Subject: Inspection vehicle for our port and dam crews

Hello,

We inspect ship hulls, piles, dams and sluices. We need a portable, tethered underwater vehicle with a camera and lights, about 100 a year for our depots. Our crews repair the vehicles themselves on the quay. They must be able to change a broken propeller with hand tools, and swap the battery without exposing the electronics to spray.

It works to 100 m in fresh and sea water, sealed to IP68, and waits in vans between -20 and 60 °C. A dive lasts one hour and draws 200 W on average. Our chargers are for 14.8 V packs.

It must hold its place in a current of 0.5 m/s from ahead or abeam, with 20 m of tether across the stream. It must also hold its nose 30 degrees up or down along sloping faces. If one motor or its drive fails, it must still come home. The camera should look 40 degrees up and down, and the pilot needs the height above the bottom.

Some crews fit a 1 kg gripper under the bow, on two M5 screws 74 mm apart. The vehicle must float level with or without it.

One person lifts it over the rail, so 18 kg is the limit. It must fit a box 650 mm wide, 550 mm long and 350 mm high with the tether off.

Our tether is 11 mm thick, with one twisted pair in an aramid braid. Crews haul a snagged vehicle by it, so allow 350 N pulling aft or upward, with none of it on the electrical connector.

You build subsea equipment in small series. We know that you can only pay for small moulds, and that one fitter assembles each vehicle.

Regards,
Inspection fleet manager

# The design

**What the current and the tether ask for**

I start with the forces. In a box about 0.57 by 0.30 m, with a drag coefficient of 1.2, a current of 0.5 m/s pushes with 125 Pa x 0.174 m² x 1.2 = 26 N from ahead. Abeam, 0.46 by 0.30 m gives 21 N. The 20 m of tether catches 125 x 0.22 x 1.2 = 33 N, of which the vehicle holds about half. I therefore need some 43 N ahead and 38 N sideways without a time limit.

The second load is the 350 N haul. The third is 1 MPa of water pressure.

**Eight thrusters**

Six thrusters, with two vertical ones amidships, would be lighter. They have no lever in pitch, so they can't hold the nose at 30 degrees. Four vertical thrusters stand 120 mm ahead of and behind the middle. I estimate the centre of buoyancy 35 mm above the centre of gravity, so 30 degrees needs 157 N x 0.035 m x 0.5 = 2.7 N m. Two pushing 30 N and two 24 N give 108 x 0.12 = 13 N m.

Four level thrusters drive and steer. Each gives about 50 N ahead and 40 N astern at its peak of 0.5 N m. The motor sustains 0.3 N m, and thrust follows torque, so 60 per cent lasts. Toed in by 30 degrees, the four give 180 x cos 30 x 0.6 = 93 N of surge and 54 N of sway. At 45 degrees both would be 76 N. Most work is done running ahead, and 54 N covers the 38 N, so I take 30 degrees.

For 50 N through the 39.6 cm² between hub and throat, water must leave at 3.6 m/s, which takes 89 W at best. The motor gives 0.5 N m x 367 rad/s = 183 W at 3,500 rpm. It drives directly and runs flooded: a potted stator, two plastic bushes and a stainless shaft, with no shaft seal to wear.

Two four-channel controllers each drive two opposite corners. With one dead, the other still has two vertical and two level thrusters, and the vehicle crabs home.

**Two dry housings**

One housing for everything looks simpler. Stern cap to dome is already 340 mm; a 146 mm pack in line makes it 486. That would stick out of the 462 mm side plates, and each battery change would open the electronics. So the pack gets its own tube underneath, with a hatch at the bow held by three knurled nuts.

Both tubes are 6061, 110 mm outside and 104 inside. Hoop stress is 1 MPa x 55 / 3 = 18 MPa, and the short-tube collapse formula gives about 14 MPa of pressure. Each flange carries two radial O-rings. Caps, flanges and tubes are turned and hard anodised, which suits 100 sets a year.

The pack holds 14.8 V x 18 Ah = 266 Wh, or 1.3 hours at 200 W. Eight motors at 10 A and the electronics draw 83 A, under the pack's 100 A fuse.

**A frame that weighs nothing in water**

The frame has about 0.34 m² of plate. In 4 mm aluminium it would weigh 2.3 kg under water and need 2.7 litres more foam, more than a whole extra float. HDPE 10, 12 and 20 mm thick just floats and doesn't corrode. It is routed from sheet, with no tool to pay for. Decks and floor sit in 2 mm grooves in the side plates, and M5 screws pull them into stainless barrel nuts. The grooves are 0.5 mm wider than nominal because sheet thickness varies, and the slots for the thicker wings 0.8 mm.

Side wings 20 mm thick surround the vertical thrusters. Two painted foam floats lie on the decks, each displacing about 2.5 litres. HDPE moves more with temperature than foam. Over the 368 mm between a float's screws, that is about 2.1 mm for 40 K. One screw tube therefore stands in a hole and the other in a slot with 2.75 mm of travel each way.

**Where the tether pulls**

If the tether pulled at the upper housing, at z 240, 350 N would act 78 mm above the thrust line and pitch the vehicle with 27 N m. Its righting moment never exceeds 5.5 N m. The eye therefore sits at z 156, 6 mm under the thrust line, which leaves 2.1 N m. A milled 6061 frame, 20 mm thick, carries it, joined to the decks through the stern saddle and to the floor through its toe. A lanyard takes the pull, and the electrical lead stays slack.

An upward pull bends the eye bolt: 350 N x 18.5 mm = 6.5 N m. Its collar, 10 mm in radius, turns that into about 650 N more tension in the shank, provided the nut is tight.

**Pieces that repeat eight times**

Ducts, motor bases and nose cones are needed 800 times a year, and propellers 400 times for each hand. All are hand-sized, so moulds pay here and nowhere else. I use polycarbonate for its toughness. It cracks from notches, so the loaded roots of blades and arms are rounded. Rotor discs are turned. The electronics tray is laser-cut 5052 and spreads the controllers' heat. The camera's mount and cradle are printed in nylon, the battery's sleeve in PETG.

The camera tilts about the dome's centre. Its lens reaches 30.8 mm from that point inside a 33 mm radius, so it clears at every angle. Some 20 g at 20 mm needs 0.004 N m; the servo sustains 0.06.

Motors, servo, lamps, echo sounder, penetrators, dome, computer, modem and pack are bought.

**Cables, assembly and service**

All the upper housing's cables leave through its stern cap. Seven motor glands stand on a ring of 75 mm, where a spanner reaches them from outside, and the eighth is in the middle. Bundles drop along the tether frame, are tied to the floor and fan out to the motors. Two 20 mm² cables join the housings.

The fitter builds thrusters, tray and battery housing on the bench. Then come decks with saddles and tether frame, port side, floor, starboard side, vertical thrusters and sounder. The wired stern unit is laid in from above, its cables are sealed, and the tube slides on from the bow. The battery follows, then the floats.

For a propeller, the crew takes off one float, cuts a cable tie for slack, and undoes four foot screws, four arm screws and two hub screws. The hull stays shut.

**Check against the brief**

- Size: met, 574 mm wide, 303 high and 486 long over the eye bolt.
- Mass: met. My sum with ballast and wiring is about 16.0 kg; to be weighed.
- 100 m and IP68: to be tested. By calculation the tubes have ample margin, and the foam crushes at 3 MPa. The bought dome is rated for just 100 m, so its maker must state the pressure for a proof test. Every vehicle needs a seal test too.
- One hour at 200 W, 14.8 V: met with a new pack, 1.3 hours.
- Current: 93 N against 43 ahead and 54 against 38 abeam; to be tested.
- Nose 30 degrees up or down: 13 N m against 2.7 on estimated centres; to be tested.
- Coming home on one controller: to be tested.
- Camera: met, 45 degrees each way. Height above the bottom: met by the sounder while the vehicle is level; with the nose up or down it measures at a slant. Along a face of the same slope that is the true clearance. Over a flat bottom it reads some 15 per cent too much at 30 degrees, so the pilot must level the vehicle first.
- 1 kg gripper: it replaces four steel weights that weigh 1.07 kg in water, at nearly the same place. If its 1 kg is meant in air, it is lighter in water and some weights must stay on: I have to ask for its weight in water. Trim to be tested.
- Fresh and sea water: the sea lifts 16 litres by some 0.4 kg more, and two weights make 0.54 kg in water; the trim for each is still to be worked out.
- -20 to 60 °C: met for the float joint; the rest to be tested.
- 350 N haul: to be tested. I estimate 8 MPa in the decks, and up to 19 if their edges act as hinges. That is for hauling, not for a lasting load.
- Battery change: met, through the pack's own hatch with the upper housing shut. Propeller change: to be tested, for the cables' slack at the outer four thrusters and for the way out past the cables at the inner four.

The wings' thickness comes from a lift by one wing's edge. Crews must use the hand slots, but someone will grab a wing all the same. That puts 157 N x 78 mm on two ribs where the duct openings narrow them to 13 by 20, or 7 MPa if the end screws carry nothing. Wings 10 mm thick would save 0.4 kg but reach 28 MPa, and HDPE yields at about 23 MPa. The ribs reach only 9.5 mm into the side plate. Alone they would press on its edges with some 24 MPa, so the end screws' share must be worked out, or the ribs screwed as well, and that joint must be tested by such a lift.

Three other weak spots stay open. The wing's screw heads lie behind the deck, so a new wing means removing the side plate. A new motor means opening the hull for its cable. I must ask whether the crews accept the first job and can do the second under cover. If not, the decks must leave the wings' screws free, and the motor cables need plugs outside the hull. At full current the compass may be about 6 degrees out, which the autopilot must correct from the measured currents.

design.py (build123d, millimetres) builds the pieces and their assembly, and ends with product, the parts list, where each made piece names the folder of its shop programs. Its other words: bodies: what moves as one, the first standing still; joins: how the copies of a body hold; joints: a tree, each at 0 in the pose drawn; cables: drawn only; order: each copy with the way it comes from, and how far; show: about six seconds of the product at work; yearly: how many are made in a year; spec: the ratings, loads, sizes and flows of such a product; drives: what moves each axis; tools: tool points with their payload; balances: it walks, flies, swims or balances; harnesses: wires and cables with their ends, holds and runs, cut to length. Part 1 of 3:

FILE: design.py
"""Tethered inspection ROV with eight thrusters. x to starboard, y to the bow, z up from the feet."""

from math import cos, radians, sin, tan

from build123d import *


# ---------------------------------------------------------------- threads and screws
PITCH = {2: 0.4, 3: 0.5, 4: 0.7, 5: 0.8, 6: 1, 10: 1.5, 14: 1.5, 20: 1.5}
CLEARANCE = {2: 2.4, 3: 3.4, 4: 4.5, 5: 5.5, 6: 6.6}
CAP_HEAD = {2: (3.8, 1.5), 3: (5.5, 2.5), 4: (7, 3), 5: (8.5, 4)}  # ISO 4762: head, key
BUTTON_HEAD = {3: (5.7, 1.65, 2), 5: (9.5, 2.75, 3)}  # ISO 7380: head, height, key
WASHER_D, WASHER_T = {3: 9, 5: 15}, {3: 0.8, 5: 1.2}  # ISO 7093, captive under the heads that clamp HDPE
DOWEL_D, DOWEL_L, DOWEL_HOLE_D, DOWEL_IN, EDGE_HOLE_DEPTH = 10, 10, 10.2, 13, 21  # M5 barrel nuts behind the plates' edges
TAP_RUN_OUT = 3  # pitches of drilled hole under a blind thread
PILOT_D, SMALL_PILOT_D = 2.5, 1.7  # for ST2.9 and ST2.2 tapping screws
TIE_HOLE_D = 5.5
EDGE_BREAK = 0.4  # on turned edges that a hand meets

# ---------------------------------------------------------------- frame
SIDE_X, SIDE_T = 169, 12  # outer face, thickness
INSIDE_X = SIDE_X - SIDE_T
DADO_DEPTH, JOINT_PLAY, MORTISE_PLAY, ROUTER_R, MORTISE_R = 2, 0.5, 0.8, 5, 3.5  # decks, floor and wings, of ISO 14632 sheet, are housed in the side plates; the wings' thicker sheet varies more
DADO_X = INSIDE_X + DADO_DEPTH
SIDE_L, SIDE_H, SIDE_CROWN, SIDE_R = 462, 303, 15, 58
FOOT_L, KNEE_Z = 336, 95
HAND_SLOT_L, HAND_SLOT_H, HAND_SLOT_Z = 180, 26, 267
WINDOW_TOP, WINDOW_BOTTOM, WINDOW_L, WINDOW_SILL_L, WINDOW_KNEE_Z = 197, 78, 364, 250, 125
LOW_SLOT_L, LOW_SLOT_H, LOW_SLOT_Y, LOW_SLOT_Z = 110, 22, 82, 28
SIDE_TIE_Y, SIDE_TIE_Z = 50, 206

WING_Z, WING_T, WING_W, WING_L = 215, 20, 118, 452
WING_SHOULDER, WING_R = 6, 62  # the outer edge falls back by so much toward its round corners
WING_WINDOW_W, WING_WINDOW_L = 106, 114
WING_OPENING_R, WING_NOTCH_R = 51, 8
WING_SCREW_Y, WING_SINK = (184, 212), 6.5
TENON_W, TENON_L = 26, 9.5  # each rib reaches into the side plate
TENON_Y = (WING_WINDOW_L + TENON_W) / 2

DECK_Z, DECK_T, DECK_INNER_X, DECK_L = 218, 12, 56, 430
DECK_W, DECK_X = DADO_X - DECK_INNER_X, (DADO_X + DECK_INNER_X) / 2
DECK_WINDOW_W, DECK_WINDOW_L = 52, 200
DECK_SCREW_Y = (38, 160)
HEAVE_SINK, VECTOR_SINK, SOUNDER_SINK, SADDLE_SINK = 5, 7, 5, 4.5  # counterbore depths

FLOOR_Z, FLOOR_T, FLOOR_L = 48, 10, 280
FLOOR_TOP = FLOOR_Z + FLOOR_T
FLOOR_WELL_W, FLOOR_WELL_L = 88, 18  # for the keel of each battery cradle
FLOOR_VENT_X, FLOOR_VENT_W, FLOOR_VENT_L = 74, 32, 110
FLOOR_SCREW_Y = (-126, 0, 126)
FLOOR_TIE_X, FLOOR_TIE_Y, FLOOR_TIE_SPAN = 108, (-118, -62, 20), 16
BALLAST_W, BALLAST_L, BALLAST_T, BALLAST_PITCH = 40, 48, 20, 28
BALLAST_X, BALLAST_Y = 134, (-52, 0, 52, 104)  # stations
BALLAST_FILLED = BALLAST_Y[2:]  # level without a payload
PAYLOAD_X, PAYLOAD_Y = 37, 72  # two M5 holes for a gripper
DRIVER_SLOT_W, DRIVER_SLOT_L = 24, 12  # in line with the saddles' screws

FLOAT_W, FLOAT_H, FLOAT_CROWN, FLOAT_R, FLOAT_EDGE_R = 99, 72, 12, 58, 3
FLOAT_X = DECK_INNER_X + FLOAT_W / 2
RECESS_W, RECESS_L, RECESS_H, RECESS_R = 31, 196, 48, 10
FLOAT_SCREW_Y, FLOAT_SEAT_Z, FLOAT_WELL_D = 184, 48, 12
FLOAT_TUBE_D, FLOAT_TUBE_BORE, FLOAT_TUBE_L = 8, 6, FLOAT_SEAT_Z + DECK_T  # through foam and deck, from washer to washer
FLOAT_BOND_D, FLOAT_SOCKET_D = 8.2, 8.5  # the tube's holes in the foam and in the deck
FLOAT_SLOT_L = 13.5  # one tube slides, as the deck grows and shrinks more than the foam

# ---------------------------------------------------------------- thruster: z toward the tail, 0 at the duct's rim; the foot lies on +x
HEAVE_Y, HEAVE_Z = 120, 263
VECTOR_X, VECTOR_Y, TOE = 98, 150, 30
FOOT_X, FOOT_Z, FOOT_PITCH = 50, -19.5, 15  # four M3
PAD_W, PAD_T = 28, 6
HEAVE_X, VECTOR_Z = SIDE_X + FOOT_X, DECK_Z - PAD_T - FOOT_X
DUCT_L, DUCT_R, DUCT_RIM_R, DUCT_WIDEST_Z = 56, 48.5, 44.2, -50
THROAT_R, THROAT_Z, INLET_R = 41, -5, 44.3
HUB_R, TAIL_TIP_Z, CONE_WALL = 20.5, 28, 2.5
STRUT_T, STRUT_RISE = 2.8, 8
BASE_Z, BASE_TOP, BASE_PARTING, BASE_WALL = -52, -37.5, -49, 3
ARM_T, ARM_TOP, ARM_SCREW_Z, LUG_W, LUG_R, ARM_PILOT_DEPTH = 3.6, -41, -46.5, 6, 35.5, 11
SEAT_R, SEAT_TAPER, ARM_SCREW_R = 44.8, 2, 48.2  # recess for an arm, and the duct's outside at its screw
SPINDLE_D, SPINDLE_TOP = 11, -18  # the bearing tube
BUSH_D, BUSH_L, BUSH_FLANGE_D, BUSH_FLANGE_T, BUSH_OVERSIZE = 7, 5, 11, 1, 0.06
STATOR_D, STATOR_Z = 27.6, -36
LEAD_ANGLE, LEAD_DIP, LEAD_R, LEAD_Z, LEAD_BOOT_D = 45, 30, 22, -50, 8  # where the motor's cable leaves
ROTOR_D, ROTOR_BORE, MAGNET_BORE, ROTOR_TOP, ROTOR_RIM_T = 36, 33, 28.6, -9.5, 3
END_PLAY = 0.2  # at each bush
SHAFT_D, SHAFT_L, SHAFT_TOP = 5, 53, -7
COLLAR_D, COLLAR_L = 10, 6
PROP_TOP, PROP_SCREW_R, BLADES, PROP_PITCH, BLADE_SPAN, BLADE_TOP, TIP_GAP = -6.5, 9, 3, 80, 84, -9.5, 1
NOSE_TIP_Z, NOSE_SCREW_R, NOSE_BOSS_R, NOSE_BOSS_H = -80, 12.5, 3.4, 11
ROOT_R, LUG_ROOT_R, BOSS_ROOT_R = 1.2, 1, 0.6  # inside corners of propellers and motor base, as polycarbonate cracks from a notch
ROTOR_CHAMFER = 1  # leads the propeller's cup on, and clears the round in its corner
ROTOR_VENT_D, ROTOR_VENT_R = 4, 7.5  # through disc and propeller: air leaves the rotor, and water reaches its thrust bush and the stator

# ---------------------------------------------------------------- pressure housings
HULL_Z, STERN_Y = 240, -141  # axis; the face between stern cap and flange
TUBE_D, TUBE_L = 110, 186
TUBE_BORE, TUBE_SEAT_D, TUBE_SEAT_L, TUBE_RAMP = 104, 101, 26, 6
COLLAR_T, SPIGOT_D, SPIGOT_L, FLANGE_BORE = 12, 100.85, 18, 84
GROOVE_D, GROOVE_W, GROOVE_AT = 97.1, 3.4, (4, 10.5)  # ISO 3601 piston grooves, on which rings of 95 x 2.5 (the hatch: 78 x 2.5) sit stretched
FACE_RING_D, DOME_RING_D, FACE_GROOVE_W, FACE_GROOVE_DEPTH = 88, 70, 2.7, 1.55  # for cords of 2
CAP_T, CAP_SCREW_R = 10, 51.5
HATCH_RIM_T, HATCH_SPIGOT_D, HATCH_GROOVE_D, HATCH_BORE, HATCH_DEPTH = 6, 83.85, 80.1, 74, 16  # the blank cap is the battery's hatch
HATCH_CUP_D, HATCH_LIP_D, HATCH_LIP_T, HATCH_TOP = 82, 88, 4, 21
STUD_L, STUD_IN = 20, 6.5
BOW_Y = STERN_Y + COLLAR_T + TUBE_L  # the tube's forward end
BARREL_D, BARREL_L, BARREL_COLLAR_T, BARREL_FLANGE_D, BARREL_FLANGE_T = 80, 91, 14, 94, 8
BARREL_BORE, BARREL_STEP = 66, 8
DOME_T, DOME_FLANGE_D, DOME_FLANGE_T, DOME_SCREW_R, RETAINER_T, RETAINER_GAP = 3.5, 82, 4, 44, 8, 0.3
SADDLE_T, SADDLE_R, SADDLE_ANGLE, SADDLE_W, SADDLE_SCREW_X = 10, 64, 30, 150, 68
SADDLE_Y = (STERN_Y + COLLAR_T / 2, BOW_Y + COLLAR_T / 2)
BATTERY_Z, BATTERY_Y = 118, TUBE_L / 2 + COLLAR_T  # axis; the flanges' faces
CRADLE_W, CRADLE_TOP, CRADLE_FOOT_W = 124, -30, 14
CRADLE_SCREW_X, CRADLE_Y = (CRADLE_W - CRADLE_FOOT_W) / 2, BATTERY_Y - COLLAR_T / 2
PACK_D, PACK_L, PACK_DROP, PACK_SOCKET_X = 74, 146, 4.5, 24  # it lies below the axis, and its leads pass over it
BULLET_D, BULLET_L, BULLET_SHROUD_D, BULLET_PITCH = 8, 12, 12, 14  # the pack's 8 mm bullet contacts
HANDLE_W, HANDLE_T, HANDLE_H, HANDLE_Y = 36, 4, 42.5, -21  # the hatch's pad, squeezed by a quarter, bears on it
PACK_PAD_D, PACK_PAD_T = 72, 6
CARRIER_BORE, CARRIER_WALL, CARRIER_END_T, CARRIER_L, FIN_T, FIN_R = 74.8, 1.8, 3, 149.5, 2.4, 50.2
CARRIER_Y, CARRIER_WINDOWS = SPIGOT_L - TUBE_L / 2, (39, 75, 111)

# The tether's anchor, a closed frame on edge, puts the eye amidships at the height of the thrust. With the stern saddle's keel it is one beam from the decks to the floor
ANCHOR_L, ANCHOR_W, ANCHOR_BAR, ANCHOR_POST, ANCHOR_R, ANCHOR_SLOPE = 78, 20, 8, 10, 6, 45
ANCHOR_TOE_L, ANCHOR_TOE_T, ANCHOR_BOLT_Y, EYE_Z = 21, 12, -128, 156
KEEL_H, KEEL_SCREW_DROP = 38, (17, 31)
ANCHOR_Y, ANCHOR_H = SADDLE_Y[0] - SADDLE_T / 2, HULL_Z - SADDLE_R - FLOOR_TOP

# Ports of the stern cap and of the battery cap: x, height above the axis, thread. Seven motor glands stand on a ring, where a spanner comes from outside
GLAND_RING_R, GLAND_RING_STEP, GLAND_RING = 37.5, 30, (1, 5, 3, 7, 4, 6, 2)  # the motors from port to starboard
PORTS = {"tether": (-20, 21, 20), "vent": (12, 32, 10), "sounder": (31, 19, 10),
         "depth": (6, 17, 10), "lamps": (19, 4.5, 10), "plus": (12, -14, 14), "minus": (-12, -14, 14), "motor 8": (0, 1.5, 10),
         **{f"motor {n}": (-GLAND_RING_R * cos(radians(GLAND_RING_STEP * k)), -GLAND_RING_R * sin(radians(GLAND_RING_STEP * k)), 10) for k, n in enumerate(GLAND_RING)}}
BATTERY_PORTS = {"plus": (24, 20, 14), "minus": (-24, 20, 14), "switch": (-22, -20, 10), "vent": (22, -20, 10)}
FITTING_THREAD_L, FITTING_L = 10, 18
GLAND_NUT_L, BATTERY_GLAND_L = 7, 27  # the battery glands' nuts stand above all the others
MOTOR_CABLE_D, THIN_CABLE_D, BATTERY_CABLE_D, TETHER_D = 6, 4.5, 8.4, 11
SOCKET_L, PLUG_D, PLUG_L = 12, 36, 74  # the tether's connector
SLEEVE_D, SLEEVE_L, SLEEVE_RIB_W, SLEEVE_RIB_H, SLEEVE_RIB_L = 36, 92, 6, 3, 92
SLEEVE_FORK_W, SLEEVE_FORK_L, SLEEVE_SEAM_H, SLEEVE_SEAM_L = 20, 20, 1, 60

# ---------------------------------------------------------------- inside the hull; heights from its axis
TRAY_Z, TRAY_T, TRAY_W, TRAY_WAIST_W, TRAY_NOSE_W, TRAY_STEP_Y, TRAY_END_Y = -14, 2, 94, 74, 54, (-40, 53), 118
TRAY_Y, TRAY_TOP = STERN_Y + COLLAR_T + SPIGOT_L, TRAY_Z + TRAY_T
BRACKET_X, BRACKET_W, BRACKET_L, BRACKET_T, BRACKET_SCREW_Z, BRACKET_TOP, BRACKET_HOLES = 44, 7, 28, 6, 9, 12.5, (13, 24)
TRAY_WINDOW_W, TRAY_WINDOW_L, TRAY_WINDOW_Y = 26, 13, 57  # for the leads from the bow to the autopilot
ESC_W, ESC_L, ESC_T, ESC_X, ESC_Y, ESC_HOLES, ESC_TAP_DEPTH = 38, 68, 14, 20.5, -70, (28, 56), 7.5
ESC_SOCKET, ESC_SOCKET_PITCH = (15.7, 15.3, 8), 16.5  # for three-pole pluggable terminals of 5.08 pitch
ESC_LEAD_PITCH, ESC_LEAD_Z, ESC_SIGNAL_Z = 10.16, 10, 4
BOARD_T, BOARD_R, STANDOFF_L = 1.6, 3, 8
AUTOPILOT_SIZE, AUTOPILOT_HOLES, AUTOPILOT_Y = (56, 72), (46, 62), 3  # under the tray
POWER_SIZE, POWER_HOLES, POWER_Y = (76, 64), (64, 56), 22  # on the tray
# The power board's two-pole screw terminal blocks, each pole in a chamber of its own: x, y, pitch, depth, height
TERMINALS = {"J1": (0, -15.5, 15, 31, 39), **{ref: (i * 26, -14.3, ESC_LEAD_PITCH, 18.4, 29.3) for ref, i in (("J2", -1), ("J3", 1))}}
COMPASS_W, COMPASS_H, COMPASS_HOLES, COMPASS_Z = 22, 10, 16, 22  # on the camera mount, far from the heavy currents
PROBE_W, PROBE_H, PROBE_T, PROBE_Z = 14, 6, 3, -45.5  # in the bilge
MODULE_W, MODULE_Y, MODULE_HOLES, MODULE_RISE = 40, 86, (33, 33), 10
TILT_Y, TILT_RANGE = BOW_Y + BARREL_L + DOME_FLANGE_T, 45
MOUNT_T, MOUNT_FOOT_L, MOUNT_FOOT_H, MOUNT_SCREW_X, MOUNT_NOSE_R, MOUNT_WEB_T = 4, 10, 9, 14, 12, 7.5
SERVO_L, SERVO_W, SERVO_UP, SERVO_DOWN, SERVO_AXIS = 22.8, 12.2, 6.8, 15.9, 6.1  # micro servo, 13 g
SERVO_EARS, SERVO_EAR_T, SERVO_HOLES, SERVO_BOSS_TOP, SPLINE_D, SPLINE_TOP = 32.3, 2.5, 27.8, 10.8, 4.8, 13.8
SPLINE_TEETH, HORN_L, HORN_W, HORN_T = 21, 9, 7, 1.5
CHEEK_X = SPLINE_TOP + HORN_T + 3
SERVO_MID = SERVO_AXIS - SERVO_L / 2
CAMERA_Y, CAMERA_W, CAMERA_T, CAMERA_HOLES, CAMERA_PLATE_T = 16, 22, 8, 16, 2.5

# ---------------------------------------------------------------- lamps and echo sounder
LAMP_D, LAMP_L, LAMP_Y, LAMP_Z, LAMP_GLAND_X, LAMP_GLAND_L = 36, 64, 178, 84, 8, 8
CLAMP_T, CLAMP_R, CLAMP_FOOT, CLAMP_LUG, CLAMP_LUG_W, CLAMP_SLIT, CLAMP_SCREW_X = 12, 22, 34, 32, 16, 3, 27
SOUNDER_X, SOUNDER_TOP, SOUNDER_D, SOUNDER_L, SOUNDER_GLAND_D, SOUNDER_GLAND_L = 240, 263, 66, 56, 18, 15
SOUNDER_LID_D, SOUNDER_LID_T, SOUNDER_LID_SCREW_R = 68, 4, 28
SOUNDER_SCREW_Z, SOUNDER_HOLES, BLOCK_W, BLOCK_T = 241, (16, 12), 30, 25
BLOCK_L = SOUNDER_X - SOUNDER_D / 2 - 1 - SIDE_X

UP, DOWN = (Align.CENTER, Align.CENTER, Align.MIN), (Align.CENTER, Align.CENTER, Align.MAX)
BOTH = (-1, 1)


# ================================================================ sketches and features that pieces share
def at(point, z=(0, 0, 1), x=None):
    """A place with its z axis, and if need be its x axis."""
    return Location(Plane(origin=point, z_dir=z, x_dir=x))


def polar(r, angle):
    return r * cos(radians(angle)), r * sin(radians(angle))


def ring_of(r, count, start=0):
    return [polar(r, start + 360 / count * k) for k in range(count)]


def corners(w, h, x=0, y=0):
    return [(x + i * w / 2, y + j * h / 2) for i in BOTH for j in BOTH]


def radial(r, angle, z):
    """A place on a cylinder, looking outward."""
    return at((*polar(r, angle), z), (*polar(1, angle), 0), (0, 0, 1))


def on_level(points, z):
    return [Pos(x, y, z) for x, y in points]


def mirrored(half):
    return half + [(-p[0], *p[1:]) for p in reversed(half) if p[0]]


def outline(points):
    """A polygon; a third number rounds that corner."""
    with BuildSketch() as sketch:
        with BuildLine():
            Polyline(*[p[:2] for p in points], close=True)
        make_face()
        for x, y, r in (p for p in points if len(p) == 3):
            fillet(sketch.vertices().sort_by_distance((x, y, 0))[0], r)
    return sketch.sketch


def crowned(lower, height, crown, r):
    """The mirrored lower corners, closed by an arched top that falls by crown toward corners of radius r."""
    end = lower[-1][0]
    with BuildSketch() as sketch:
        with BuildLine():
            Polyline((end, height - crown), *[p[:2] for p in reversed(lower)], *[(-p[0], p[1]) for p in lower], (-end, height - crown))
            ThreePointArc((-end, height - crown), (0, height), (end, height - crown))
        make_face()
        for x, y, radius in (p for p in mirrored([*lower, (end, height - crown, r)]) if len(p) == 3):
            fillet(sketch.vertices().sort_by_distance((x, y, 0))[0], radius)
    return sketch.sketch


def turned(profile, mode=Mode.ADD):
    """Revolves a list of (radius, z) about z."""
    return revolve(Plane.XZ * outline(profile), Axis.Z, mode=mode)


def ogive(r, base, tip, tip_r):
    """Half section of a pointed cone, one arc from a base with 2 degrees of draft to a rounded tip."""
    way = 1 if tip > base else -1
    with BuildSketch() as sketch:
        with BuildLine():
            flank = TangentArc((r, base), (tip_r * 0.66, tip - way * tip_r * 0.25), tangent=(-tan(radians(2)), way))
            TangentArc((0, tip), flank @ 1, tangent=(1, 0))
            Polyline((0, tip), (0, base), (r, base))
        make_face()
    return Plane.XZ * sketch.sketch


def drill(places, d, depth):
    with Locations(*places):
        Cylinder(d / 2, depth, align=DOWN, mode=Mode.SUBTRACT)


def tap(places, m, depth, through=False):
    drill(places, m, depth)
    if not through:
        drill(places, m - PITCH[m], depth + TAP_RUN_OUT * PITCH[m])


def sink_d(m):
    return WASHER_D.get(m, CAP_HEAD[m][0]) + 1


def counterbore(places, m, sink, depth):
    drill(places, CLEARANCE[m], depth)
    drill(places, sink_d(m), sink)


def dowel_points(edge_holes):
    return [tuple((p * Pos(0, 0, -DOWEL_IN)).position)[:2] for p in edge_holes]


def dowel_holes(edge_holes, thickness, depth=None):
    """Holes in a plate's edge, each crossed by the hole of its barrel nut."""
    drill(edge_holes, CLEARANCE[5], EDGE_HOLE_DEPTH)
    drill(on_level(dowel_points(edge_holes), thickness), DOWEL_HOLE_D, depth or thickness)


def hexagon(across_flats, z, height, mode=Mode.ADD):
    with BuildSketch(Plane.XY.offset(z)) as sketch:
        RegularPolygon(across_flats / 2, 6, major_radius=False)
    extrude(sketch.sketch, height, mode=mode)


# ================================================================ frame
HEAVE = [at((i * HEAVE_X, j * HEAVE_Y, HEAVE_Z), x=(-i, 0, 0)) for j in BOTH for i in BOTH]
VECTOR = [at((i * VECTOR_X, j * VECTOR_Y, VECTOR_Z), (-i * sin(radians(TOE)), j * cos(radians(TOE)), 0), (0, 0, 1)) for j in BOTH for i in BOTH]
FOOT_HOLES = [at((FOOT_X, y, z), (1, 0, 0), (0, 0, 1)) for y, z in corners(FOOT_PITCH, FOOT_PITCH, 0, FOOT_Z)]

SIDE_DECK_HOLES = [(j * y, DECK_Z + DECK_T / 2) for j in BOTH for y in DECK_SCREW_Y]
SIDE_FLOOR_HOLES = [(y, FLOOR_Z + FLOOR_T / 2) for y in FLOOR_SCREW_Y]
SIDE_LAMP_HOLES = [(j * LAMP_Y, LAMP_Z) for j in BOTH]
SIDE_WING_HOLES = [(j * y, WING_Z + WING_T / 2) for j in BOTH for y in WING_SCREW_Y]
SIDE_THRUSTER_HOLES = [p for j in BOTH for p in corners(FOOT_PITCH, FOOT_PITCH, j * HEAVE_Y, HEAVE_Z + FOOT_Z)]
SIDE_SOUNDER_HOLES = corners(*SOUNDER_HOLES, 0, SOUNDER_SCREW_Z)
SIDE_TIE_HOLES = [(j * SIDE_TIE_Y, SIDE_TIE_Z) for j in (-1, 0, 1)]
SIDE_DADOS = [(DECK_Z + DECK_T / 2, DECK_L, DECK_T + JOINT_PLAY), (FLOOR_Z + FLOOR_T / 2, FLOOR_L, FLOOR_T + JOINT_PLAY)]  # height, straight length, width


def make_side_plate():
    """Alike at both ends, so that one piece serves port and starboard. The inner face is on top."""
    with BuildPart() as plate:
        with BuildSketch():
            add(crowned([(FOOT_L / 2, 0, 12), (SIDE_L / 2, KNEE_Z, 100)], SIDE_H, SIDE_CROWN, SIDE_R))
            add(outline(mirrored([(WINDOW_SILL_L / 2, WINDOW_BOTTOM, 30), (WINDOW_L / 2, WINDOW_KNEE_Z, 30), (WINDOW_L / 2, WINDOW_TOP, 15)])), mode=Mode.SUBTRACT)
            with Locations((0, HAND_SLOT_Z)):
                SlotOverall(HAND_SLOT_L, HAND_SLOT_H, mode=Mode.SUBTRACT)
            with Locations(*[(j * LOW_SLOT_Y, LOW_SLOT_Z) for j in BOTH]):
                SlotOverall(LOW_SLOT_L, LOW_SLOT_H, mode=Mode.SUBTRACT)
            with Locations(*[(j * TENON_Y, WING_Z + WING_T / 2) for j in BOTH]):
                RectangleRounded(TENON_W + 2 * MORTISE_R, WING_T + MORTISE_PLAY, MORTISE_R, mode=Mode.SUBTRACT)
        extrude(amount=SIDE_T)
        with BuildSketch(Plane.XY.offset(SIDE_T)):
            for z, length, width in SIDE_DADOS:
                with Locations((0, z)):
                    RectangleRounded(length + 2 * ROUTER_R, width, ROUTER_R)
        extrude(amount=-DADO_DEPTH, mode=Mode.SUBTRACT)
        drill(on_level(SIDE_DECK_HOLES + SIDE_FLOOR_HOLES + SIDE_LAMP_HOLES, SIDE_T), CLEARANCE[5], SIDE_T)
        drill(on_level(SIDE_TIE_HOLES, SIDE_T), TIE_HOLE_D, SIDE_T)
        counterbore(on_level(SIDE_WING_HOLES, SIDE_T), 5, WING_SINK, SIDE_T)
        counterbore(on_level(SIDE_THRUSTER_HOLES, SIDE_T), 3, HEAVE_SINK, SIDE_T)
        counterbore(on_level(SIDE_SOUNDER_HOLES, SIDE_T), 4, SOUNDER_SINK, SIDE_T)
    return plate.part


WING_EDGE_HOLES = [at((0, y, WING_T / 2), (-1, 0, 0)) for y, _ in SIDE_WING_HOLES]


def make_guard_wing():
    end, opening_x = WING_L / 2, HEAVE_X - SIDE_X
    with BuildPart() as wing:
        with BuildSketch() as plan:
            with BuildLine():
                Polyline((WING_W - 2 * WING_SHOULDER, WING_SHOULDER - end), (0, -end), (0, end), (WING_W - 2 * WING_SHOULDER, end - WING_SHOULDER))
                ThreePointArc((WING_W - 2 * WING_SHOULDER, end - WING_SHOULDER), (WING_W, 0), (WING_W - 2 * WING_SHOULDER, WING_SHOULDER - end))
            make_face()
            fillet(plan.vertices().group_by(Axis.X)[-1], WING_R)
            RectangleRounded(2 * WING_WINDOW_W, WING_WINDOW_L, 8, mode=Mode.SUBTRACT)
            channel = HEAVE_Y + WING_OPENING_R - TENON_Y - TENON_W / 2  # from the rib's flared root to the end arm
            with Locations(*[(0, j * (HEAVE_Y + WING_OPENING_R - channel / 2)) for j in BOTH]):
                Rectangle(2 * opening_x, channel, mode=Mode.SUBTRACT)
            with Locations(*[(opening_x, j * HEAVE_Y) for j in BOTH]):
                Circle(WING_OPENING_R, mode=Mode.SUBTRACT)
                with Locations((DUCT_R, 0)):
                    Circle(WING_NOTCH_R, mode=Mode.SUBTRACT)  # clears the duct's outer screw
            with Locations(*[(-TENON_L / 2, j * TENON_Y) for j in BOTH]):
                Rectangle(TENON_L, TENON_W)
            fillet(plan.vertices().group_by(Axis.X)[0], 2)
        extrude(amount=WING_T)
        dowel_holes(WING_EDGE_HOLES, WING_T, (WING_T + DOWEL_L) / 2)  # blind, so that the nuts stand in line with their screws
    return wing.part


DECK_EDGE_HOLES = [at((DECK_W / 2, y, DECK_T / 2), (1, 0, 0)) for y, _ in SIDE_DECK_HOLES]
DECK_THRUSTER_HOLES = [((t * h).position.X - DECK_X, (t * h).position.Y) for t in VECTOR[1::2] for h in FOOT_HOLES]
DECK_SADDLE_HOLES = [(SADDLE_SCREW_X - DECK_X, j * y) for j in BOTH for y in SADDLE_Y]
DECK_FLOAT_HOLE, DECK_FLOAT_SLOT = [(FLOAT_X - DECK_X, j * FLOAT_SCREW_Y) for j in BOTH]


def make_deck():
    """Carries a float above and two vector thrusters below; drilled to serve on either side."""
    with BuildPart() as deck:
        with BuildSketch():
            RectangleRounded(DECK_W, DECK_L, 3)
            RectangleRounded(DECK_WINDOW_W, DECK_WINDOW_L, 12, mode=Mode.SUBTRACT)
            with Locations(DECK_FLOAT_SLOT):
                SlotOverall(FLOAT_SLOT_L, FLOAT_SOCKET_D, rotation=90, mode=Mode.SUBTRACT)
        extrude(amount=DECK_T)
        counterbore(on_level(DECK_THRUSTER_HOLES, DECK_T), 3, VECTOR_SINK, DECK_T)
        counterbore(on_level(DECK_SADDLE_HOLES, DECK_T), 5, SADDLE_SINK, DECK_T)
        drill(on_level([DECK_FLOAT_HOLE], DECK_T), FLOAT_SOCKET_D, DECK_T)
        dowel_holes(DECK_EDGE_HOLES, DECK_T)
    return deck.part


FLOOR_EDGE_HOLES = [at((i * DADO_X, y, FLOOR_T / 2), (i, 0, 0)) for i in BOTH for y in FLOOR_SCREW_Y]
FLOOR_BAR_Y = (FLOOR_L + FLOOR_WELL_L) / 4 + CRADLE_Y / 2  # the bar ahead of the bow well
FLOOR_CRADLE_HOLES = corners(2 * CRADLE_SCREW_X, 2 * CRADLE_Y)
FLOOR_BALLAST_HOLES = [(i * BALLAST_X, y + j * BALLAST_PITCH / 2) for y in BALLAST_Y for i in BOTH for j in BOTH]
FLOOR_FITTING_HOLES = [(0, ANCHOR_BOLT_Y), *[(i * PAYLOAD_X, PAYLOAD_Y) for i in BOTH]]
FLOOR_TIE_HOLES = [(i * FLOOR_TIE_X + j * FLOOR_TIE_SPAN / 2, y) for y in FLOOR_TIE_Y for i in BOTH for j in BOTH]


def make_floor_plate():
    with BuildPart() as floor:
        with BuildSketch():
            RectangleRounded(2 * DADO_X, FLOOR_L, 3)
            with Locations(*[(0, j * CRADLE_Y) for j in BOTH]):
                RectangleRounded(FLOOR_WELL_W, FLOOR_WELL_L, 6, mode=Mode.SUBTRACT)
            with GridLocations(FLOOR_VENT_X, 0, 3, 1):
                RectangleRounded(FLOOR_VENT_W, FLOOR_VENT_L, 10, mode=Mode.SUBTRACT)
            with GridLocations(2 * round((HULL_Z - FLOOR_Z - FLOOR_T / 2) * tan(radians(SADDLE_ANGLE))), 0, 2, 1):
                with Locations((0, SADDLE_Y[0] - DRIVER_SLOT_L / 2)):  # open to the stern
                    RectangleRounded(DRIVER_SLOT_W, 2 * DRIVER_SLOT_L, DRIVER_SLOT_L / 2, mode=Mode.SUBTRACT)
                with Locations((0, SADDLE_Y[1])):
                    SlotOverall(DRIVER_SLOT_W, DRIVER_SLOT_L, mode=Mode.SUBTRACT)
        extrude(amount=FLOOR_T)
        drill(on_level(FLOOR_CRADLE_HOLES + FLOOR_BALLAST_HOLES + FLOOR_FITTING_HOLES, FLOOR_T), CLEARANCE[5], FLOOR_T)
        drill(on_level(FLOOR_TIE_HOLES, FLOOR_T), TIE_HOLE_D, FLOOR_T)
        dowel_holes(FLOOR_EDGE_HOLES, FLOOR_T)
    return floor.part


def float_profile():
    return crowned([(DECK_L / 2, 0)], FLOAT_H, FLOAT_CROWN, FLOAT_R)


def make_float():
    """Rigid buoyancy foam; the hand recess opens to +x."""
    with BuildPart() as block:
        extrude(Plane.YZ * float_profile(), FLOAT_W / 2, both=True)
        fillet([e for i in (0, -1) for e in block.faces().sort_by(Axis.X)[i].edges() if e.center().Z > 0], FLOAT_EDGE_R)
        with BuildSketch(Plane.YZ.offset(FLOAT_W / 2)):
            with Locations((0, FLOAT_H)):
                RectangleRounded(RECESS_L, 2 * RECESS_H, RECESS_R)
        extrude(amount=-RECESS_W, mode=Mode.SUBTRACT)
        wells = [Pos(0, j * FLOAT_SCREW_Y, FLOAT_H) for j in BOTH]
        drill(wells, FLOAT_WELL_D, FLOAT_H - FLOAT_SEAT_Z)
        drill(wells, FLOAT_BOND_D, FLOAT_H)
    return block.part


def make_float_tube():
    """Bonded in the float. The screw is drawn tight on it, so that neither the foam nor the deck bears the preload."""
    with BuildPart() as tube:
        Cylinder(FLOAT_TUBE_D / 2, FLOAT_TUBE_L, align=DOWN)
        Hole(FLOAT_TUBE_BORE / 2)
    return tube.part


def make_thruster_pad():
    with BuildPart() as pad:
        with BuildSketch():
            RectangleRounded(PAD_W, PAD_W, 5)
        extrude(amount=PAD_T)
        drill(on_level(corners(FOOT_PITCH, FOOT_PITCH), PAD_T), CLEARANCE[3], PAD_T)
    return pad.part


def saddle_slope(x):
    """Height of the flat under a saddle's radial screw, at x from the housing's axis."""
    return (x * sin(radians(SADDLE_ANGLE)) - SADDLE_R) / cos(radians(SADDLE_ANGLE))


SADDLE_KEEL = (SADDLE_R * tan(radians(SADDLE_ANGLE / 2)), -SADDLE_R, 4)
SADDLE_HOLES = [radial(SADDLE_R, 270 + i * SADDLE_ANGLE, 0) for i in BOTH]
SADDLE_TAPS, SADDLE_TAP_DEPTH = [at((i * SADDLE_SCREW_X, DECK_Z - HULL_Z, 0), (0, 1, 0)) for i in BOTH], 18
KEEL_HOLES = [at((0, -SADDLE_R - drop, -SADDLE_T / 2), (0, 0, -1)) for drop in KEEL_SCREW_DROP]
CRADLE_TAPS, CRADLE_TAP_DEPTH = [at((i * CRADLE_SCREW_X, FLOOR_TOP - BATTERY_Z, 0), (0, -1, 0)) for i in BOTH], 17


def saddle(keel, keel_holes=()):
    with BuildPart() as yoke:
        with BuildSketch():
            add(outline(mirrored([*keel, (SADDLE_W / 2, saddle_slope(SADDLE_W / 2), 3), (SADDLE_W / 2, DECK_Z - HULL_Z, 1)])))
            Circle(TUBE_D / 2, mode=Mode.SUBTRACT)
        extrude(amount=SADDLE_T / 2, both=True)
        drill(SADDLE_HOLES, CLEARANCE[4], SADDLE_T)
        tap(SADDLE_TAPS, 5, SADDLE_TAP_DEPTH, through=True)
        if keel_holes:
            drill(keel_holes, CLEARANCE[5], SADDLE_T)
    return yoke.part


def make_hull_saddle():
    return saddle([SADDLE_KEEL])


def make_stern_saddle():
    """Its deep keel carries the tether anchor."""
    return saddle([(ANCHOR_W / 2, -SADDLE_R - KEEL_H, 4), (ANCHOR_W, saddle_slope(ANCHOR_W), 6)], KEEL_HOLES)


def make_battery_cradle():
    heel, sole = CRADLE_W / 2 - CRADLE_FOOT_W, FLOOR_TOP - BATTERY_Z
    with BuildPart() as cradle:
        with BuildSketch():
            add(outline(mirrored([SADDLE_KEEL, (heel, saddle_slope(heel), 3.5), (heel, sole, 1), (CRADLE_W / 2, sole, 1), (CRADLE_W / 2, CRADLE_TOP, 5)])))
            Circle(TUBE_D / 2, mode=Mode.SUBTRACT)
        extrude(amount=SADDLE_T / 2, both=True)
        drill(SADDLE_HOLES, CLEARANCE[4], SADDLE_T)
        tap(CRADLE_TAPS, 5, CRADLE_TAP_DEPTH)
    return cradle.part


ANCHOR_KNEE = (ANCHOR_L - ANCHOR_POST) * tan(radians(ANCHOR_SLOPE))
ANCHOR_WINDOW = [(-ANCHOR_POST, ANCHOR_BAR / cos(radians(ANCHOR_SLOPE))), (-ANCHOR_POST, ANCHOR_H - ANCHOR_BAR), (ANCHOR_BAR - ANCHOR_L, ANCHOR_H - ANCHOR_BAR),
                 (ANCHOR_BAR - ANCHOR_L, ANCHOR_KNEE + ANCHOR_BAR * tan(radians(ANCHOR_SLOPE / 2)))]
ANCHOR_POST_TAPS = [at((0, ANCHOR_H - drop, 0), (1, 0, 0)) for drop in KEEL_SCREW_DROP]
ANCHOR_TOE_TAP = at((ANCHOR_BOLT_Y - ANCHOR_Y, 0, 0), (0, -1, 0))
ANCHOR_EYE_HOLE = at((-ANCHOR_L, EYE_Z - FLOOR_TOP, 0), (-1, 0, 0), (0, 1, 0))


def make_tether_anchor():
    """Post, top bar, nose and brace. Origin on the floor, in the post's forward face; x points to the bow, y up."""
    with BuildPart() as anchor:
        with BuildSketch():
            add(outline([(ANCHOR_TOE_L, 0, 1), (ANCHOR_TOE_L, ANCHOR_TOE_T, 2), (0, ANCHOR_TOE_T, ANCHOR_R), (0, ANCHOR_H, 1),
                         (-ANCHOR_L, ANCHOR_H, ANCHOR_BAR), (-ANCHOR_L, ANCHOR_KNEE, ANCHOR_BAR), (-ANCHOR_POST, 0, ANCHOR_BAR)]))
            add(outline([(*corner, ANCHOR_R) for corner in ANCHOR_WINDOW]), mode=Mode.SUBTRACT)
        extrude(amount=ANCHOR_W / 2, both=True)
        tap(ANCHOR_POST_TAPS, 5, ANCHOR_POST, through=True)
        tap([ANCHOR_TOE_TAP], 5, ANCHOR_TOE_T, through=True)
        drill([ANCHOR_EYE_HOLE], CLEARANCE[6], ANCHOR_BAR)
    return anchor.part


BALLAST_TAPS = [Pos(0, j * BALLAST_PITCH / 2, 0) for j in BOTH]


def make_trim_weight():
    with BuildPart() as weight:
        Box(BALLAST_W, BALLAST_L, BALLAST_T, align=DOWN)
        tap(BALLAST_TAPS, 5, BALLAST_T, through=True)
    return weight.part


BLOCK_HOLES = [at((BLOCK_L, y, z), (1, 0, 0)) for y, z in corners(*SOUNDER_HOLES)]


def make_sounder_block():
    with BuildPart() as block:
        with BuildSketch():
            RectangleRounded(BLOCK_L, BLOCK_W, 2, align=(Align.MIN, Align.CENTER))
        extrude(amount=BLOCK_T / 2, both=True)
        drill(BLOCK_HOLES, CLEARANCE[4], BLOCK_L)
    return block.part


CLAMP_PIVOT, CLAMP_PIVOT_DEPTH = at((-CLAMP_FOOT, 0, 0), (-1, 0, 0)), 10
CLAMP_PINCH = at((CLAMP_SCREW_X, CLAMP_LUG_W / 2, 0), (0, 1, 0))


def clamp_outline():
    with BuildSketch() as plan:
        Circle(CLAMP_R)
        with Locations(((CLAMP_LUG - CLAMP_FOOT) / 2, 0)):
            RectangleRounded(CLAMP_LUG + CLAMP_FOOT, CLAMP_LUG_W, 1)
        fillet([v for v in plan.vertices() if abs(v.X) < CLAMP_R - 1 and abs(v.Y) > 1], 3.5)
    return plan.sketch


def make_lamp_clamp():
    """A slit ring; its pivot screw sets the lamp's dip."""
    with BuildPart() as clamp:
        with BuildSketch():
            add(clamp_outline())
            Circle(LAMP_D / 2, mode=Mode.SUBTRACT)
            Rectangle(CLAMP_LUG, CLAMP_SLIT, align=(Align.MIN, Align.CENTER), mode=Mode.SUBTRACT)
        extrude(amount=CLAMP_T / 2, both=True)
        tap([CLAMP_PIVOT], 5, CLAMP_PIVOT_DEPTH)
        tap([CLAMP_PINCH], 4, CLAMP_LUG_W, through=True)
        drill([CLAMP_PINCH], CLEARANCE[4], CLAMP_LUG_W / 2)
    return clamp.part


# ================================================================ thruster
ARM_SCREWS = [radial(ARM_SCREW_R, angle, ARM_SCREW_Z) for angle in range(0, 360, 90)]
NOSE_SCREWS = ring_of(NOSE_SCREW_R, 2, LEAD_ANGLE + 90)
PROP_SCREWS = ring_of(PROP_SCREW_R, 2)
ROTOR_VENTS = ring_of(ROTOR_VENT_R, 2, 90)
LEAD = Rot(0, 0, LEAD_ANGLE) * at((LEAD_R, 0, LEAD_Z), (cos(radians(LEAD_DIP)), 0, -sin(radians(LEAD_DIP))), (0, 1, 0))
INSERT_D, INSERT_L, INSERT_HOLE_L = 4, 4, 5.5
SUNK_HEAD_D, COUNTERSINK_D = 5.5, 6.1  # ISO 7050 ST2.9


def duct_bore(z):
    return THROAT_R + (INLET_R - THROAT_R) * (z - THROAT_Z) / (DUCT_WIDEST_Z - THROAT_Z)


def arm_tips(play, bottom):
    """The four tapered lugs at the arms' ends; with play, their recesses in the duct."""
    spread = (ARM_TOP - bottom) * tan(radians(SEAT_TAPER))
    with BuildPart() as tips:
        section = outline(mirrored([(LUG_W / 2 + play + spread, bottom), (LUG_W / 2 + play, ARM_TOP)]))
        for plane in (Plane.XZ, Plane.YZ):
            extrude(plane * section, DUCT_R, both=True)
        turned([(LUG_R, ARM_TOP), (LUG_R - spread, bottom), (SEAT_R + spread, bottom), (SEAT_R, ARM_TOP)], Mode.INTERSECT)
    return tips.part


def duct_moulding():
    """Nozzle, four struts, hollow tail cone and foot, as they leave the mould."""
    with BuildPart() as duct:
        turned([(THROAT_R, THROAT_Z), (THROAT_R + 0.5, 0, 1), (DUCT_RIM_R, 0, 1), (DUCT_R, DUCT_WIDEST_Z), (DUCT_R - 0.3, -DUCT_L, 1.2), (INLET_R + 1.2, -DUCT_L, 1.2), (INLET_R, DUCT_WIDEST_Z)])
        revolve(ogive(HUB_R, THROAT_Z, TAIL_TIP_Z, 6), Axis.Z)
        with BuildPart():
            section = outline(mirrored([(STRUT_T / 2, THROAT_Z), (STRUT_T / 2 - 0.6, STRUT_RISE)]))
            for plane in (Plane.XZ, Plane.YZ):
                extrude(plane * section, DUCT_R, both=True)
            turned([(HUB_R - 5, THROAT_Z), (THROAT_R + 1.5, THROAT_Z), (THROAT_R + 1.5, -1.5), (HUB_R - 5, STRUT_RISE)], Mode.INTERSECT)
        revolve(ogive(HUB_R - CONE_WALL, THROAT_Z, TAIL_TIP_Z - CONE_WALL, 4), Axis.Z, mode=Mode.SUBTRACT)
        with BuildPart():  # the foot: four bosses tied by ribs
            with Locations(*FOOT_HOLES):
                Cone(4.4, 4.2, 8, align=DOWN)
            for w, h in ((FOOT_PITCH, 0), (0, FOOT_PITCH)):
                with BuildSketch(Plane.YZ.offset(FOOT_X)):
                    with Locations(*[(i * w / 2, FOOT_Z + i * h / 2) for i in BOTH]):
                        Rectangle(h or 2, w or 2)
                extrude(amount=-8, taper=-1.5)
            turned([(0, 0), (THROAT_R + 2, 0), (INLET_R + 2, DUCT_WIDEST_Z), (0, DUCT_WIDEST_Z)], Mode.SUBTRACT)
        drill(FOOT_HOLES, INSERT_D, INSERT_HOLE_L)
        add(arm_tips(0.15, -DUCT_L), mode=Mode.SUBTRACT)
    return duct.part


def make_duct():
    with BuildPart() as duct:
        add(duct_moulding())
        with Locations(*ARM_SCREWS):
            CounterSinkHole(CLEARANCE[3] / 2, COUNTERSINK_D / 2, 5, 90)
    return duct.part


def cable_slot():
    """The way out of the motor base for the stator's cable."""
    with BuildPart() as slot:
        with BuildSketch(Plane.XY.offset(BASE_Z)):
            with PolarLocations(HUB_R - 2, 1, LEAD_ANGLE):
                Rectangle(15, LEAD_BOOT_D + 1)
        extrude(amount=BASE_TOP - BASE_Z, taper=-3)
    return slot.part


def cable_notch():
    """Its counterpart in the nose cone's rim."""
    with BuildPart() as notch:
        with BuildSketch(Plane.XY.offset(BASE_Z)):
            with PolarLocations(HUB_R - 2, 1, LEAD_ANGLE):
                Rectangle(10, LEAD_BOOT_D + 1)
        extrude(amount=-2.5, taper=25)
    return notch.part


# Height, the arm's thickness there, and the radii at which it meets the hub and its lug
ARM_ROWS = [(BASE_Z, 1.2, HUB_R - 0.1, LUG_R + 0.5), (BASE_PARTING, ARM_T, HUB_R, LUG_R - 0.2), (ARM_TOP, 1.4, HUB_R - 0.15, LUG_R)]


def arm_plan(thickness, hub, lug):
    """An arm seen along the axis; its flanks run out into the hub and the lug in rounds."""
    y = thickness / 2
    flank = [(hub - 0.35, y + ROOT_R), (hub + 0.1, y, ROOT_R), (lug - 0.25, y, LUG_ROOT_R), (lug + 0.25, y + LUG_ROOT_R)]
    return outline([(p[0], -p[1], *p[2:]) for p in flank] + flank[::-1])

def motor_base_moulding():
    """Hub cup, four streamlined arms and the bearing tube, as they leave the mould."""
    with BuildPart() as arm:
        loft([Plane.XY.offset(z) * arm_plan(*sizes) for z, *sizes in ARM_ROWS], ruled=True)
    with BuildPart() as boss:
        foot = NOSE_BOSS_R + 2 * BOSS_ROOT_R
        turned([(0, 0), (foot, 0), (foot, BASE_WALL), (NOSE_BOSS_R, BASE_WALL, BOSS_ROOT_R), (NOSE_BOSS_R - 0.2, NOSE_BOSS_H), (0, NOSE_BOSS_H)])
    with BuildPart() as base:
        with PolarLocations(0, 4):
            add(arm.part)
        add(arm_tips(0, BASE_PARTING))
        with BuildPart():  # the lugs' inlet side
            section = outline(mirrored([(LUG_W / 2 - 1, BASE_Z), (LUG_W / 2, BASE_PARTING)]))
            for plane in (Plane.XZ, Plane.YZ):
                extrude(plane * section, DUCT_R, both=True)
            turned([(LUG_R, BASE_PARTING), (LUG_R + 0.5, BASE_Z), (SEAT_R - 0.5, BASE_Z), (SEAT_R, BASE_PARTING)], Mode.INTERSECT)
        turned([(BUSH_D / 2 - 0.3, BASE_Z), (HUB_R - 0.1, BASE_Z), (HUB_R, BASE_PARTING), (HUB_R - 0.2, BASE_TOP), (HUB_R - CONE_WALL, BASE_TOP), (HUB_R - CONE_WALL - 0.2, BASE_Z + BASE_WALL, ROOT_R),
                (SPINDLE_D / 2 + 1.3, BASE_Z + BASE_WALL, ROOT_R), (SPINDLE_D / 2 + 1, STATOR_Z), (SPINDLE_D / 2, STATOR_Z), (SPINDLE_D / 2 - 0.17, SPINDLE_TOP), (BUSH_D / 2 - 0.7, SPINDLE_TOP)])
        with Locations(*on_level(NOSE_SCREWS, BASE_Z)):
            add(boss.part)
        for places, depth in (([p * Rot(180, 0, 0) for p in on_level(NOSE_SCREWS, BASE_Z)], 8.5), (ARM_SCREWS, ARM_PILOT_DEPTH)):
            with Locations(*places):
                Cone(PILOT_D / 2 - 0.08, PILOT_D / 2 + 0.08, depth, align=DOWN, mode=Mode.SUBTRACT)
        add(cable_slot(), mode=Mode.SUBTRACT)
    return base.part


def make_motor_base():
    with BuildPart() as base:
        add(motor_base_moulding())
        drill([Pos(0, 0, SPINDLE_TOP)], BUSH_D, SPINDLE_TOP - BASE_Z)  # H7 for both bushes
    return base.part


def make_nose_cone():
    seat = BASE_Z - CONE_WALL
    with BuildPart() as nose:
        revolve(ogive(HUB_R - 0.1, BASE_Z, NOSE_TIP_Z, 9), Axis.Z)
        with BuildPart(mode=Mode.SUBTRACT):
            revolve(ogive(HUB_R - 2.1, BASE_Z, NOSE_TIP_Z + 2, 7), Axis.Z)
            with BuildSketch(Plane.XY.offset(BASE_Z)):  # the screw wells' walls
                with PolarLocations(NOSE_SCREW_R + 5, 2, LEAD_ANGLE + 90):
                    SlotCenterToCenter(10, 9.6)
            extrude(amount=NOSE_TIP_Z - BASE_Z, taper=-1, mode=Mode.SUBTRACT)
        with Locations(*on_level(NOSE_SCREWS, seat)):
            Cone(3.6, 3.2, 24, align=DOWN, mode=Mode.SUBTRACT)
        drill(on_level(NOSE_SCREWS, BASE_Z), CLEARANCE[3], CONE_WALL)
        add(cable_notch(), mode=Mode.SUBTRACT)
    return nose.part


# From the trailing to the leading edge: share of the blade's span, thickness along the axis at root and tip, and how far the tip falls back
BLADE_ROWS = [(0, 1.2, 0.9, 3), (0.125, 2.4, 1.3, 0.6), (0.25, 3.2, 1.6, 0), (0.375, 3.7, 1.7, 0), (0.5, 3.9, 1.8, 0), (0.625, 3.8, 1.7, 0), (0.75, 3.4, 1.6, 0.2), (0.875, 2.6, 1.3, 1.6), (1, 1.3, 0.9, 6)]


def blade_station(share, hand):
    """The plane through the axis at that share of a blade's span, and the blade's height there."""
    angle = -hand * BLADE_SPAN * (share - 0.5)
    return Rot(0, 0, angle) * Location(Plane.XZ), BLADE_TOP - PROP_PITCH * BLADE_SPAN * share / 360


def under_blades(hand, bottom, rise=0):
    """Solids that fill a ring up to the mould's parting, which follows each blade and ramps back to the next."""
    inner, outer = HUB_R - 4, 80

    def section(share, height_of):
        z = blade_station(height_of, hand)[1] + rise
        return blade_station(share, hand)[0] * outline([(inner, bottom), (outer, bottom), (outer, z), (inner, z)])

    first, last, period = -0.05, 1.05, 360 / BLADES / BLADE_SPAN
    with BuildPart() as blade:
        loft([section(share, share) for share in (first + (last - first) * k / 8 for k in range(9))])
    with BuildPart() as ramp:
        loft([section(last, last), section(first + period, first)])
    return [Rot(0, 0, 360 / BLADES * k) * solid.part for k in range(BLADES) for solid in (blade, ramp)]


PROP_HUB = {1: (HUB_R - 0.6, HUB_R - 0.1), -1: (HUB_R + 0.5, HUB_R)}  # above and under the parting: the hub's radius at its top and at its mouth


def hub_wall(side, z):
    top, mouth = PROP_HUB[side]
    return top + (mouth - top) * (z - PROP_TOP) / (STATOR_Z - PROP_TOP), z


def blade_root(side, z):
    """The round in which a blade's upper (1) or lower face runs out into the hub's wall."""
    r, toe = hub_wall(side, z)[0], z + side * ROOT_R
    return [(r + 0.12, z, ROOT_R), (r - 0.15, toe), (HUB_R - 1.5, toe)]


def propeller(hand):
    sections = []
    for share, root, tip, back in BLADE_ROWS:
        place, z = blade_station(share, hand)
        r = duct_bore(z) - TIP_GAP - back
        sections.append(place * outline([*reversed(blade_root(-1, z - root / 2)), (r, z - tip / 2), (r, z + tip / 2), *blade_root(1, z + root / 2)]))
    with BuildPart() as blade:
        loft(sections)
    with BuildPart() as prop:
        add(under_blades(hand, STATOR_Z - 1, 0.2))  # under the parting the hub's draft runs the other way
        turned([(HUB_R - 1.5, PROP_TOP), hub_wall(-1, PROP_TOP), hub_wall(-1, STATOR_Z), (HUB_R - 1.5, STATOR_Z)], Mode.INTERSECT)
        turned([(0, PROP_TOP), (*hub_wall(1, PROP_TOP), 1), hub_wall(1, STATOR_Z), (ROTOR_D / 2 + 0.6, STATOR_Z), (ROTOR_D / 2 + 0.1, ROTOR_TOP, ROOT_R), (0, ROTOR_TOP)])
        with PolarLocations(0, BLADES):
            add(blade.part)
        drill([Pos(0, 0, PROP_TOP)], SHAFT_D + 0.2, PROP_TOP - ROTOR_TOP)
        drill(on_level(PROP_SCREWS, PROP_TOP), CLEARANCE[3], PROP_TOP - ROTOR_TOP)
        drill(on_level(ROTOR_VENTS, PROP_TOP), ROTOR_VENT_D, PROP_TOP - ROTOR_TOP)
    return prop.part


def make_right_hand_propeller():
    return propeller(1)


def make_left_hand_propeller():
    return propeller(-1)


ROTOR_BOSS_Z = SPINDLE_TOP + BUSH_FLANGE_T + END_PLAY
ROTOR_DISC = [(5, ROTOR_BOSS_Z), (5, ROTOR_TOP - 2 * ROTOR_RIM_T), (ROTOR_BORE / 2 - 0.55, ROTOR_TOP - 2 * ROTOR_RIM_T), (ROTOR_BORE / 2 - 0.05, ROTOR_TOP - 2 * ROTOR_RIM_T + 0.5),
              (ROTOR_BORE / 2 - 0.05, ROTOR_TOP - ROTOR_RIM_T), (ROTOR_D / 2, ROTOR_TOP - ROTOR_RIM_T), (ROTOR_D / 2, ROTOR_TOP - ROTOR_CHAMFER)]
ROTOR_DISC_BORE, COLLAR_BORE = SHAFT_D - 0.03, SHAFT_D + 0.03


def make_rotor_disc():
    with BuildPart() as disc:
        turned([(0, ROTOR_BOSS_Z), *ROTOR_DISC, (ROTOR_D / 2 - ROTOR_CHAMFER, ROTOR_TOP), (0, ROTOR_TOP)])
        with Locations(at((0, 0, ROTOR_BOSS_Z), (0, 0, -1))):
            CounterSinkHole(ROTOR_DISC_BORE / 2, SHAFT_D / 2 + 0.4, counter_sink_angle=90)
        tap(on_level(PROP_SCREWS, ROTOR_TOP), 3, 2 * ROTOR_RIM_T, through=True)
        drill(on_level(ROTOR_VENTS, ROTOR_TOP), ROTOR_VENT_D, 2 * ROTOR_RIM_T)
    return disc.part


def make_rotor_shaft():
    with BuildPart() as shaft:
        Cylinder(SHAFT_D / 2, SHAFT_L, align=DOWN)
        chamfer(shaft.edges().filter_by(GeomType.CIRCLE), 0.4)
    return shaft.part


COLLAR_TAP = radial(COLLAR_D / 2, 0, -COLLAR_L / 2)


def make_shaft_collar():  # DIN 705
    with BuildPart() as collar:
        Cylinder(COLLAR_D / 2, COLLAR_L, align=DOWN)
        Hole(COLLAR_BORE / 2)
        tap([COLLAR_TAP], 3, COLLAR_D / 2, through=True)
    return collar.part


def make_stator():
    """Nine wound teeth potted in epoxy, with the boot of the motor's cable."""
    with BuildPart() as stator:
        with BuildSketch(Plane.XY.offset(STATOR_Z)):
            Circle(STATOR_D / 2)
            Circle(SPINDLE_D / 2 + 0.03, mode=Mode.SUBTRACT)
            with PolarLocations(STATOR_D / 2, 9, LEAD_ANGLE + 20):
                Rectangle(1.6, 1.6, mode=Mode.SUBTRACT)
        extrude(amount=SPINDLE_TOP - STATOR_Z)
        with Locations(Rot(0, 0, LEAD_ANGLE) * Pos(10, 0, STATOR_Z)):
            Box(5, 7, 11, align=DOWN)
        with Locations(LEAD):
            Cylinder(LEAD_BOOT_D / 2, 13, align=DOWN)
    return stator.part


def make_magnet_ring():
    with BuildPart() as ring:
        with BuildSketch(Plane.XY.offset(STATOR_Z)):
            Circle(ROTOR_D / 2)
            Circle(MAGNET_BORE / 2, mode=Mode.SUBTRACT)
            with PolarLocations(MAGNET_BORE / 2, 12):
                Rectangle(2, 1.2, mode=Mode.SUBTRACT)  # between the magnets
        extrude(amount=ROTOR_TOP - ROTOR_RIM_T - STATOR_Z)
        drill([Pos(0, 0, ROTOR_TOP)], ROTOR_BORE, ROTOR_TOP - SPINDLE_TOP)
    return ring.part


def make_bush():
    bore, seat, end = SHAFT_D / 2 + 0.03, (BUSH_D + BUSH_OVERSIZE) / 2, BUSH_FLANGE_T - BUSH_L
    with BuildPart() as bush:
        turned([(bore, end), (BUSH_D / 2 - 0.2, end), (seat, end + 0.5), (seat, 0), (BUSH_FLANGE_D / 2, 0), (BUSH_FLANGE_D / 2, BUSH_FLANGE_T), (bore, BUSH_FLANGE_T)])
    return bush.part


# ================================================================ pressure housings: z points out of the tube, y up
CAP_SCREWS, DOME_SCREWS = ring_of(CAP_SCREW_R, 6, 30), ring_of(DOME_SCREW_R, 8, 22.5)
CAP_TAP_DEPTH, RADIAL_TAP_DEPTH, TRAY_TAP_DEPTH = 7.5, 8.5, 7.5
TRAY_TAPS = [at((i * BRACKET_X, BRACKET_SCREW_Z, -SPIGOT_L), (0, 0, -1)) for i in BOTH]
RADIAL_TAPS = [radial(TUBE_D / 2, 270 + i * SADDLE_ANGLE, COLLAR_T / 2) for i in BOTH]
SPIGOT = [(SPIGOT_D / 2 - 0.6, -SPIGOT_L), (SPIGOT_D / 2, 1.5 - SPIGOT_L), (SPIGOT_D / 2, 0), (TUBE_D / 2 - 0.4, 0), (TUBE_D / 2, 0.4)]
TUBE_MOUTH = [(TUBE_SEAT_D / 2 + 0.8, TUBE_L / 2), (TUBE_SEAT_D / 2, TUBE_L / 2 - 2.5), (TUBE_SEAT_D / 2, TUBE_L / 2 - TUBE_SEAT_L), (TUBE_BORE / 2, TUBE_L / 2 - TUBE_SEAT_L - TUBE_RAMP)]
FLANGE_SEAT = [(FLANGE_BORE / 2 + 0.7, COLLAR_T), (FLANGE_BORE / 2, COLLAR_T - 2.5), (FLANGE_BORE / 2, -SPIGOT_L)]  # with a lead-in for the hatch's rings


def radial_grooves(d=GROOVE_D):
    for z in GROOVE_AT:
        turned([(d / 2, -z), (d / 2, -z - GROOVE_W), (TUBE_D / 2, -z - GROOVE_W), (TUBE_D / 2, -z)], Mode.SUBTRACT)


def face_groove(ring_d, z):
    """Outside pressure drives the ring inward, so it lies on the groove's inner wall."""
    r = ring_d / 2
    turned([(r, z), (r, z - FACE_GROOVE_DEPTH), (r + FACE_GROOVE_W, z - FACE_GROOVE_DEPTH), (r + FACE_GROOVE_W, z)], Mode.SUBTRACT)


def make_housing_tube():
    with BuildPart() as tube:
        turned([(TUBE_D / 2, -TUBE_L / 2), (TUBE_D / 2, TUBE_L / 2), *TUBE_MOUTH, *[(r, -z) for r, z in reversed(TUBE_MOUTH)]])
    return tube.part


def make_sealing_flange():
    with BuildPart() as flange:
        turned([*SPIGOT, (TUBE_D / 2, COLLAR_T), *FLANGE_SEAT])
        radial_grooves()
        face_groove(FACE_RING_D, COLLAR_T)
        tap(on_level(CAP_SCREWS, COLLAR_T), 3, CAP_TAP_DEPTH)
        tap(RADIAL_TAPS, 4, RADIAL_TAP_DEPTH)
        tap(TRAY_TAPS, 3, TRAY_TAP_DEPTH)
    return flange.part


def end_cap(ports):
    with BuildPart() as cap:
        Cylinder(TUBE_D / 2, CAP_T, align=UP)
        chamfer(cap.edges().sort_by(Axis.Z)[-1], 0.5)
        drill(on_level(CAP_SCREWS, CAP_T), CLEARANCE[3], CAP_T)
        for x, y, m in ports.values():
            tap([Pos(x, y, CAP_T)], m, CAP_T, through=True)
    return cap.part


def make_stern_cap():
    return end_cap(PORTS)


def make_battery_cap():
    return end_cap(BATTERY_PORTS)


HATCH_STUDS = CAP_SCREWS[1::2]
HATCH_SPIGOT = [(HATCH_SPIGOT_D / 2 - 0.6, -SPIGOT_L), (HATCH_SPIGOT_D / 2, 1.5 - SPIGOT_L), (HATCH_SPIGOT_D / 2, 0), (TUBE_D / 2 - 0.4, 0), (TUBE_D / 2, 0.4)]
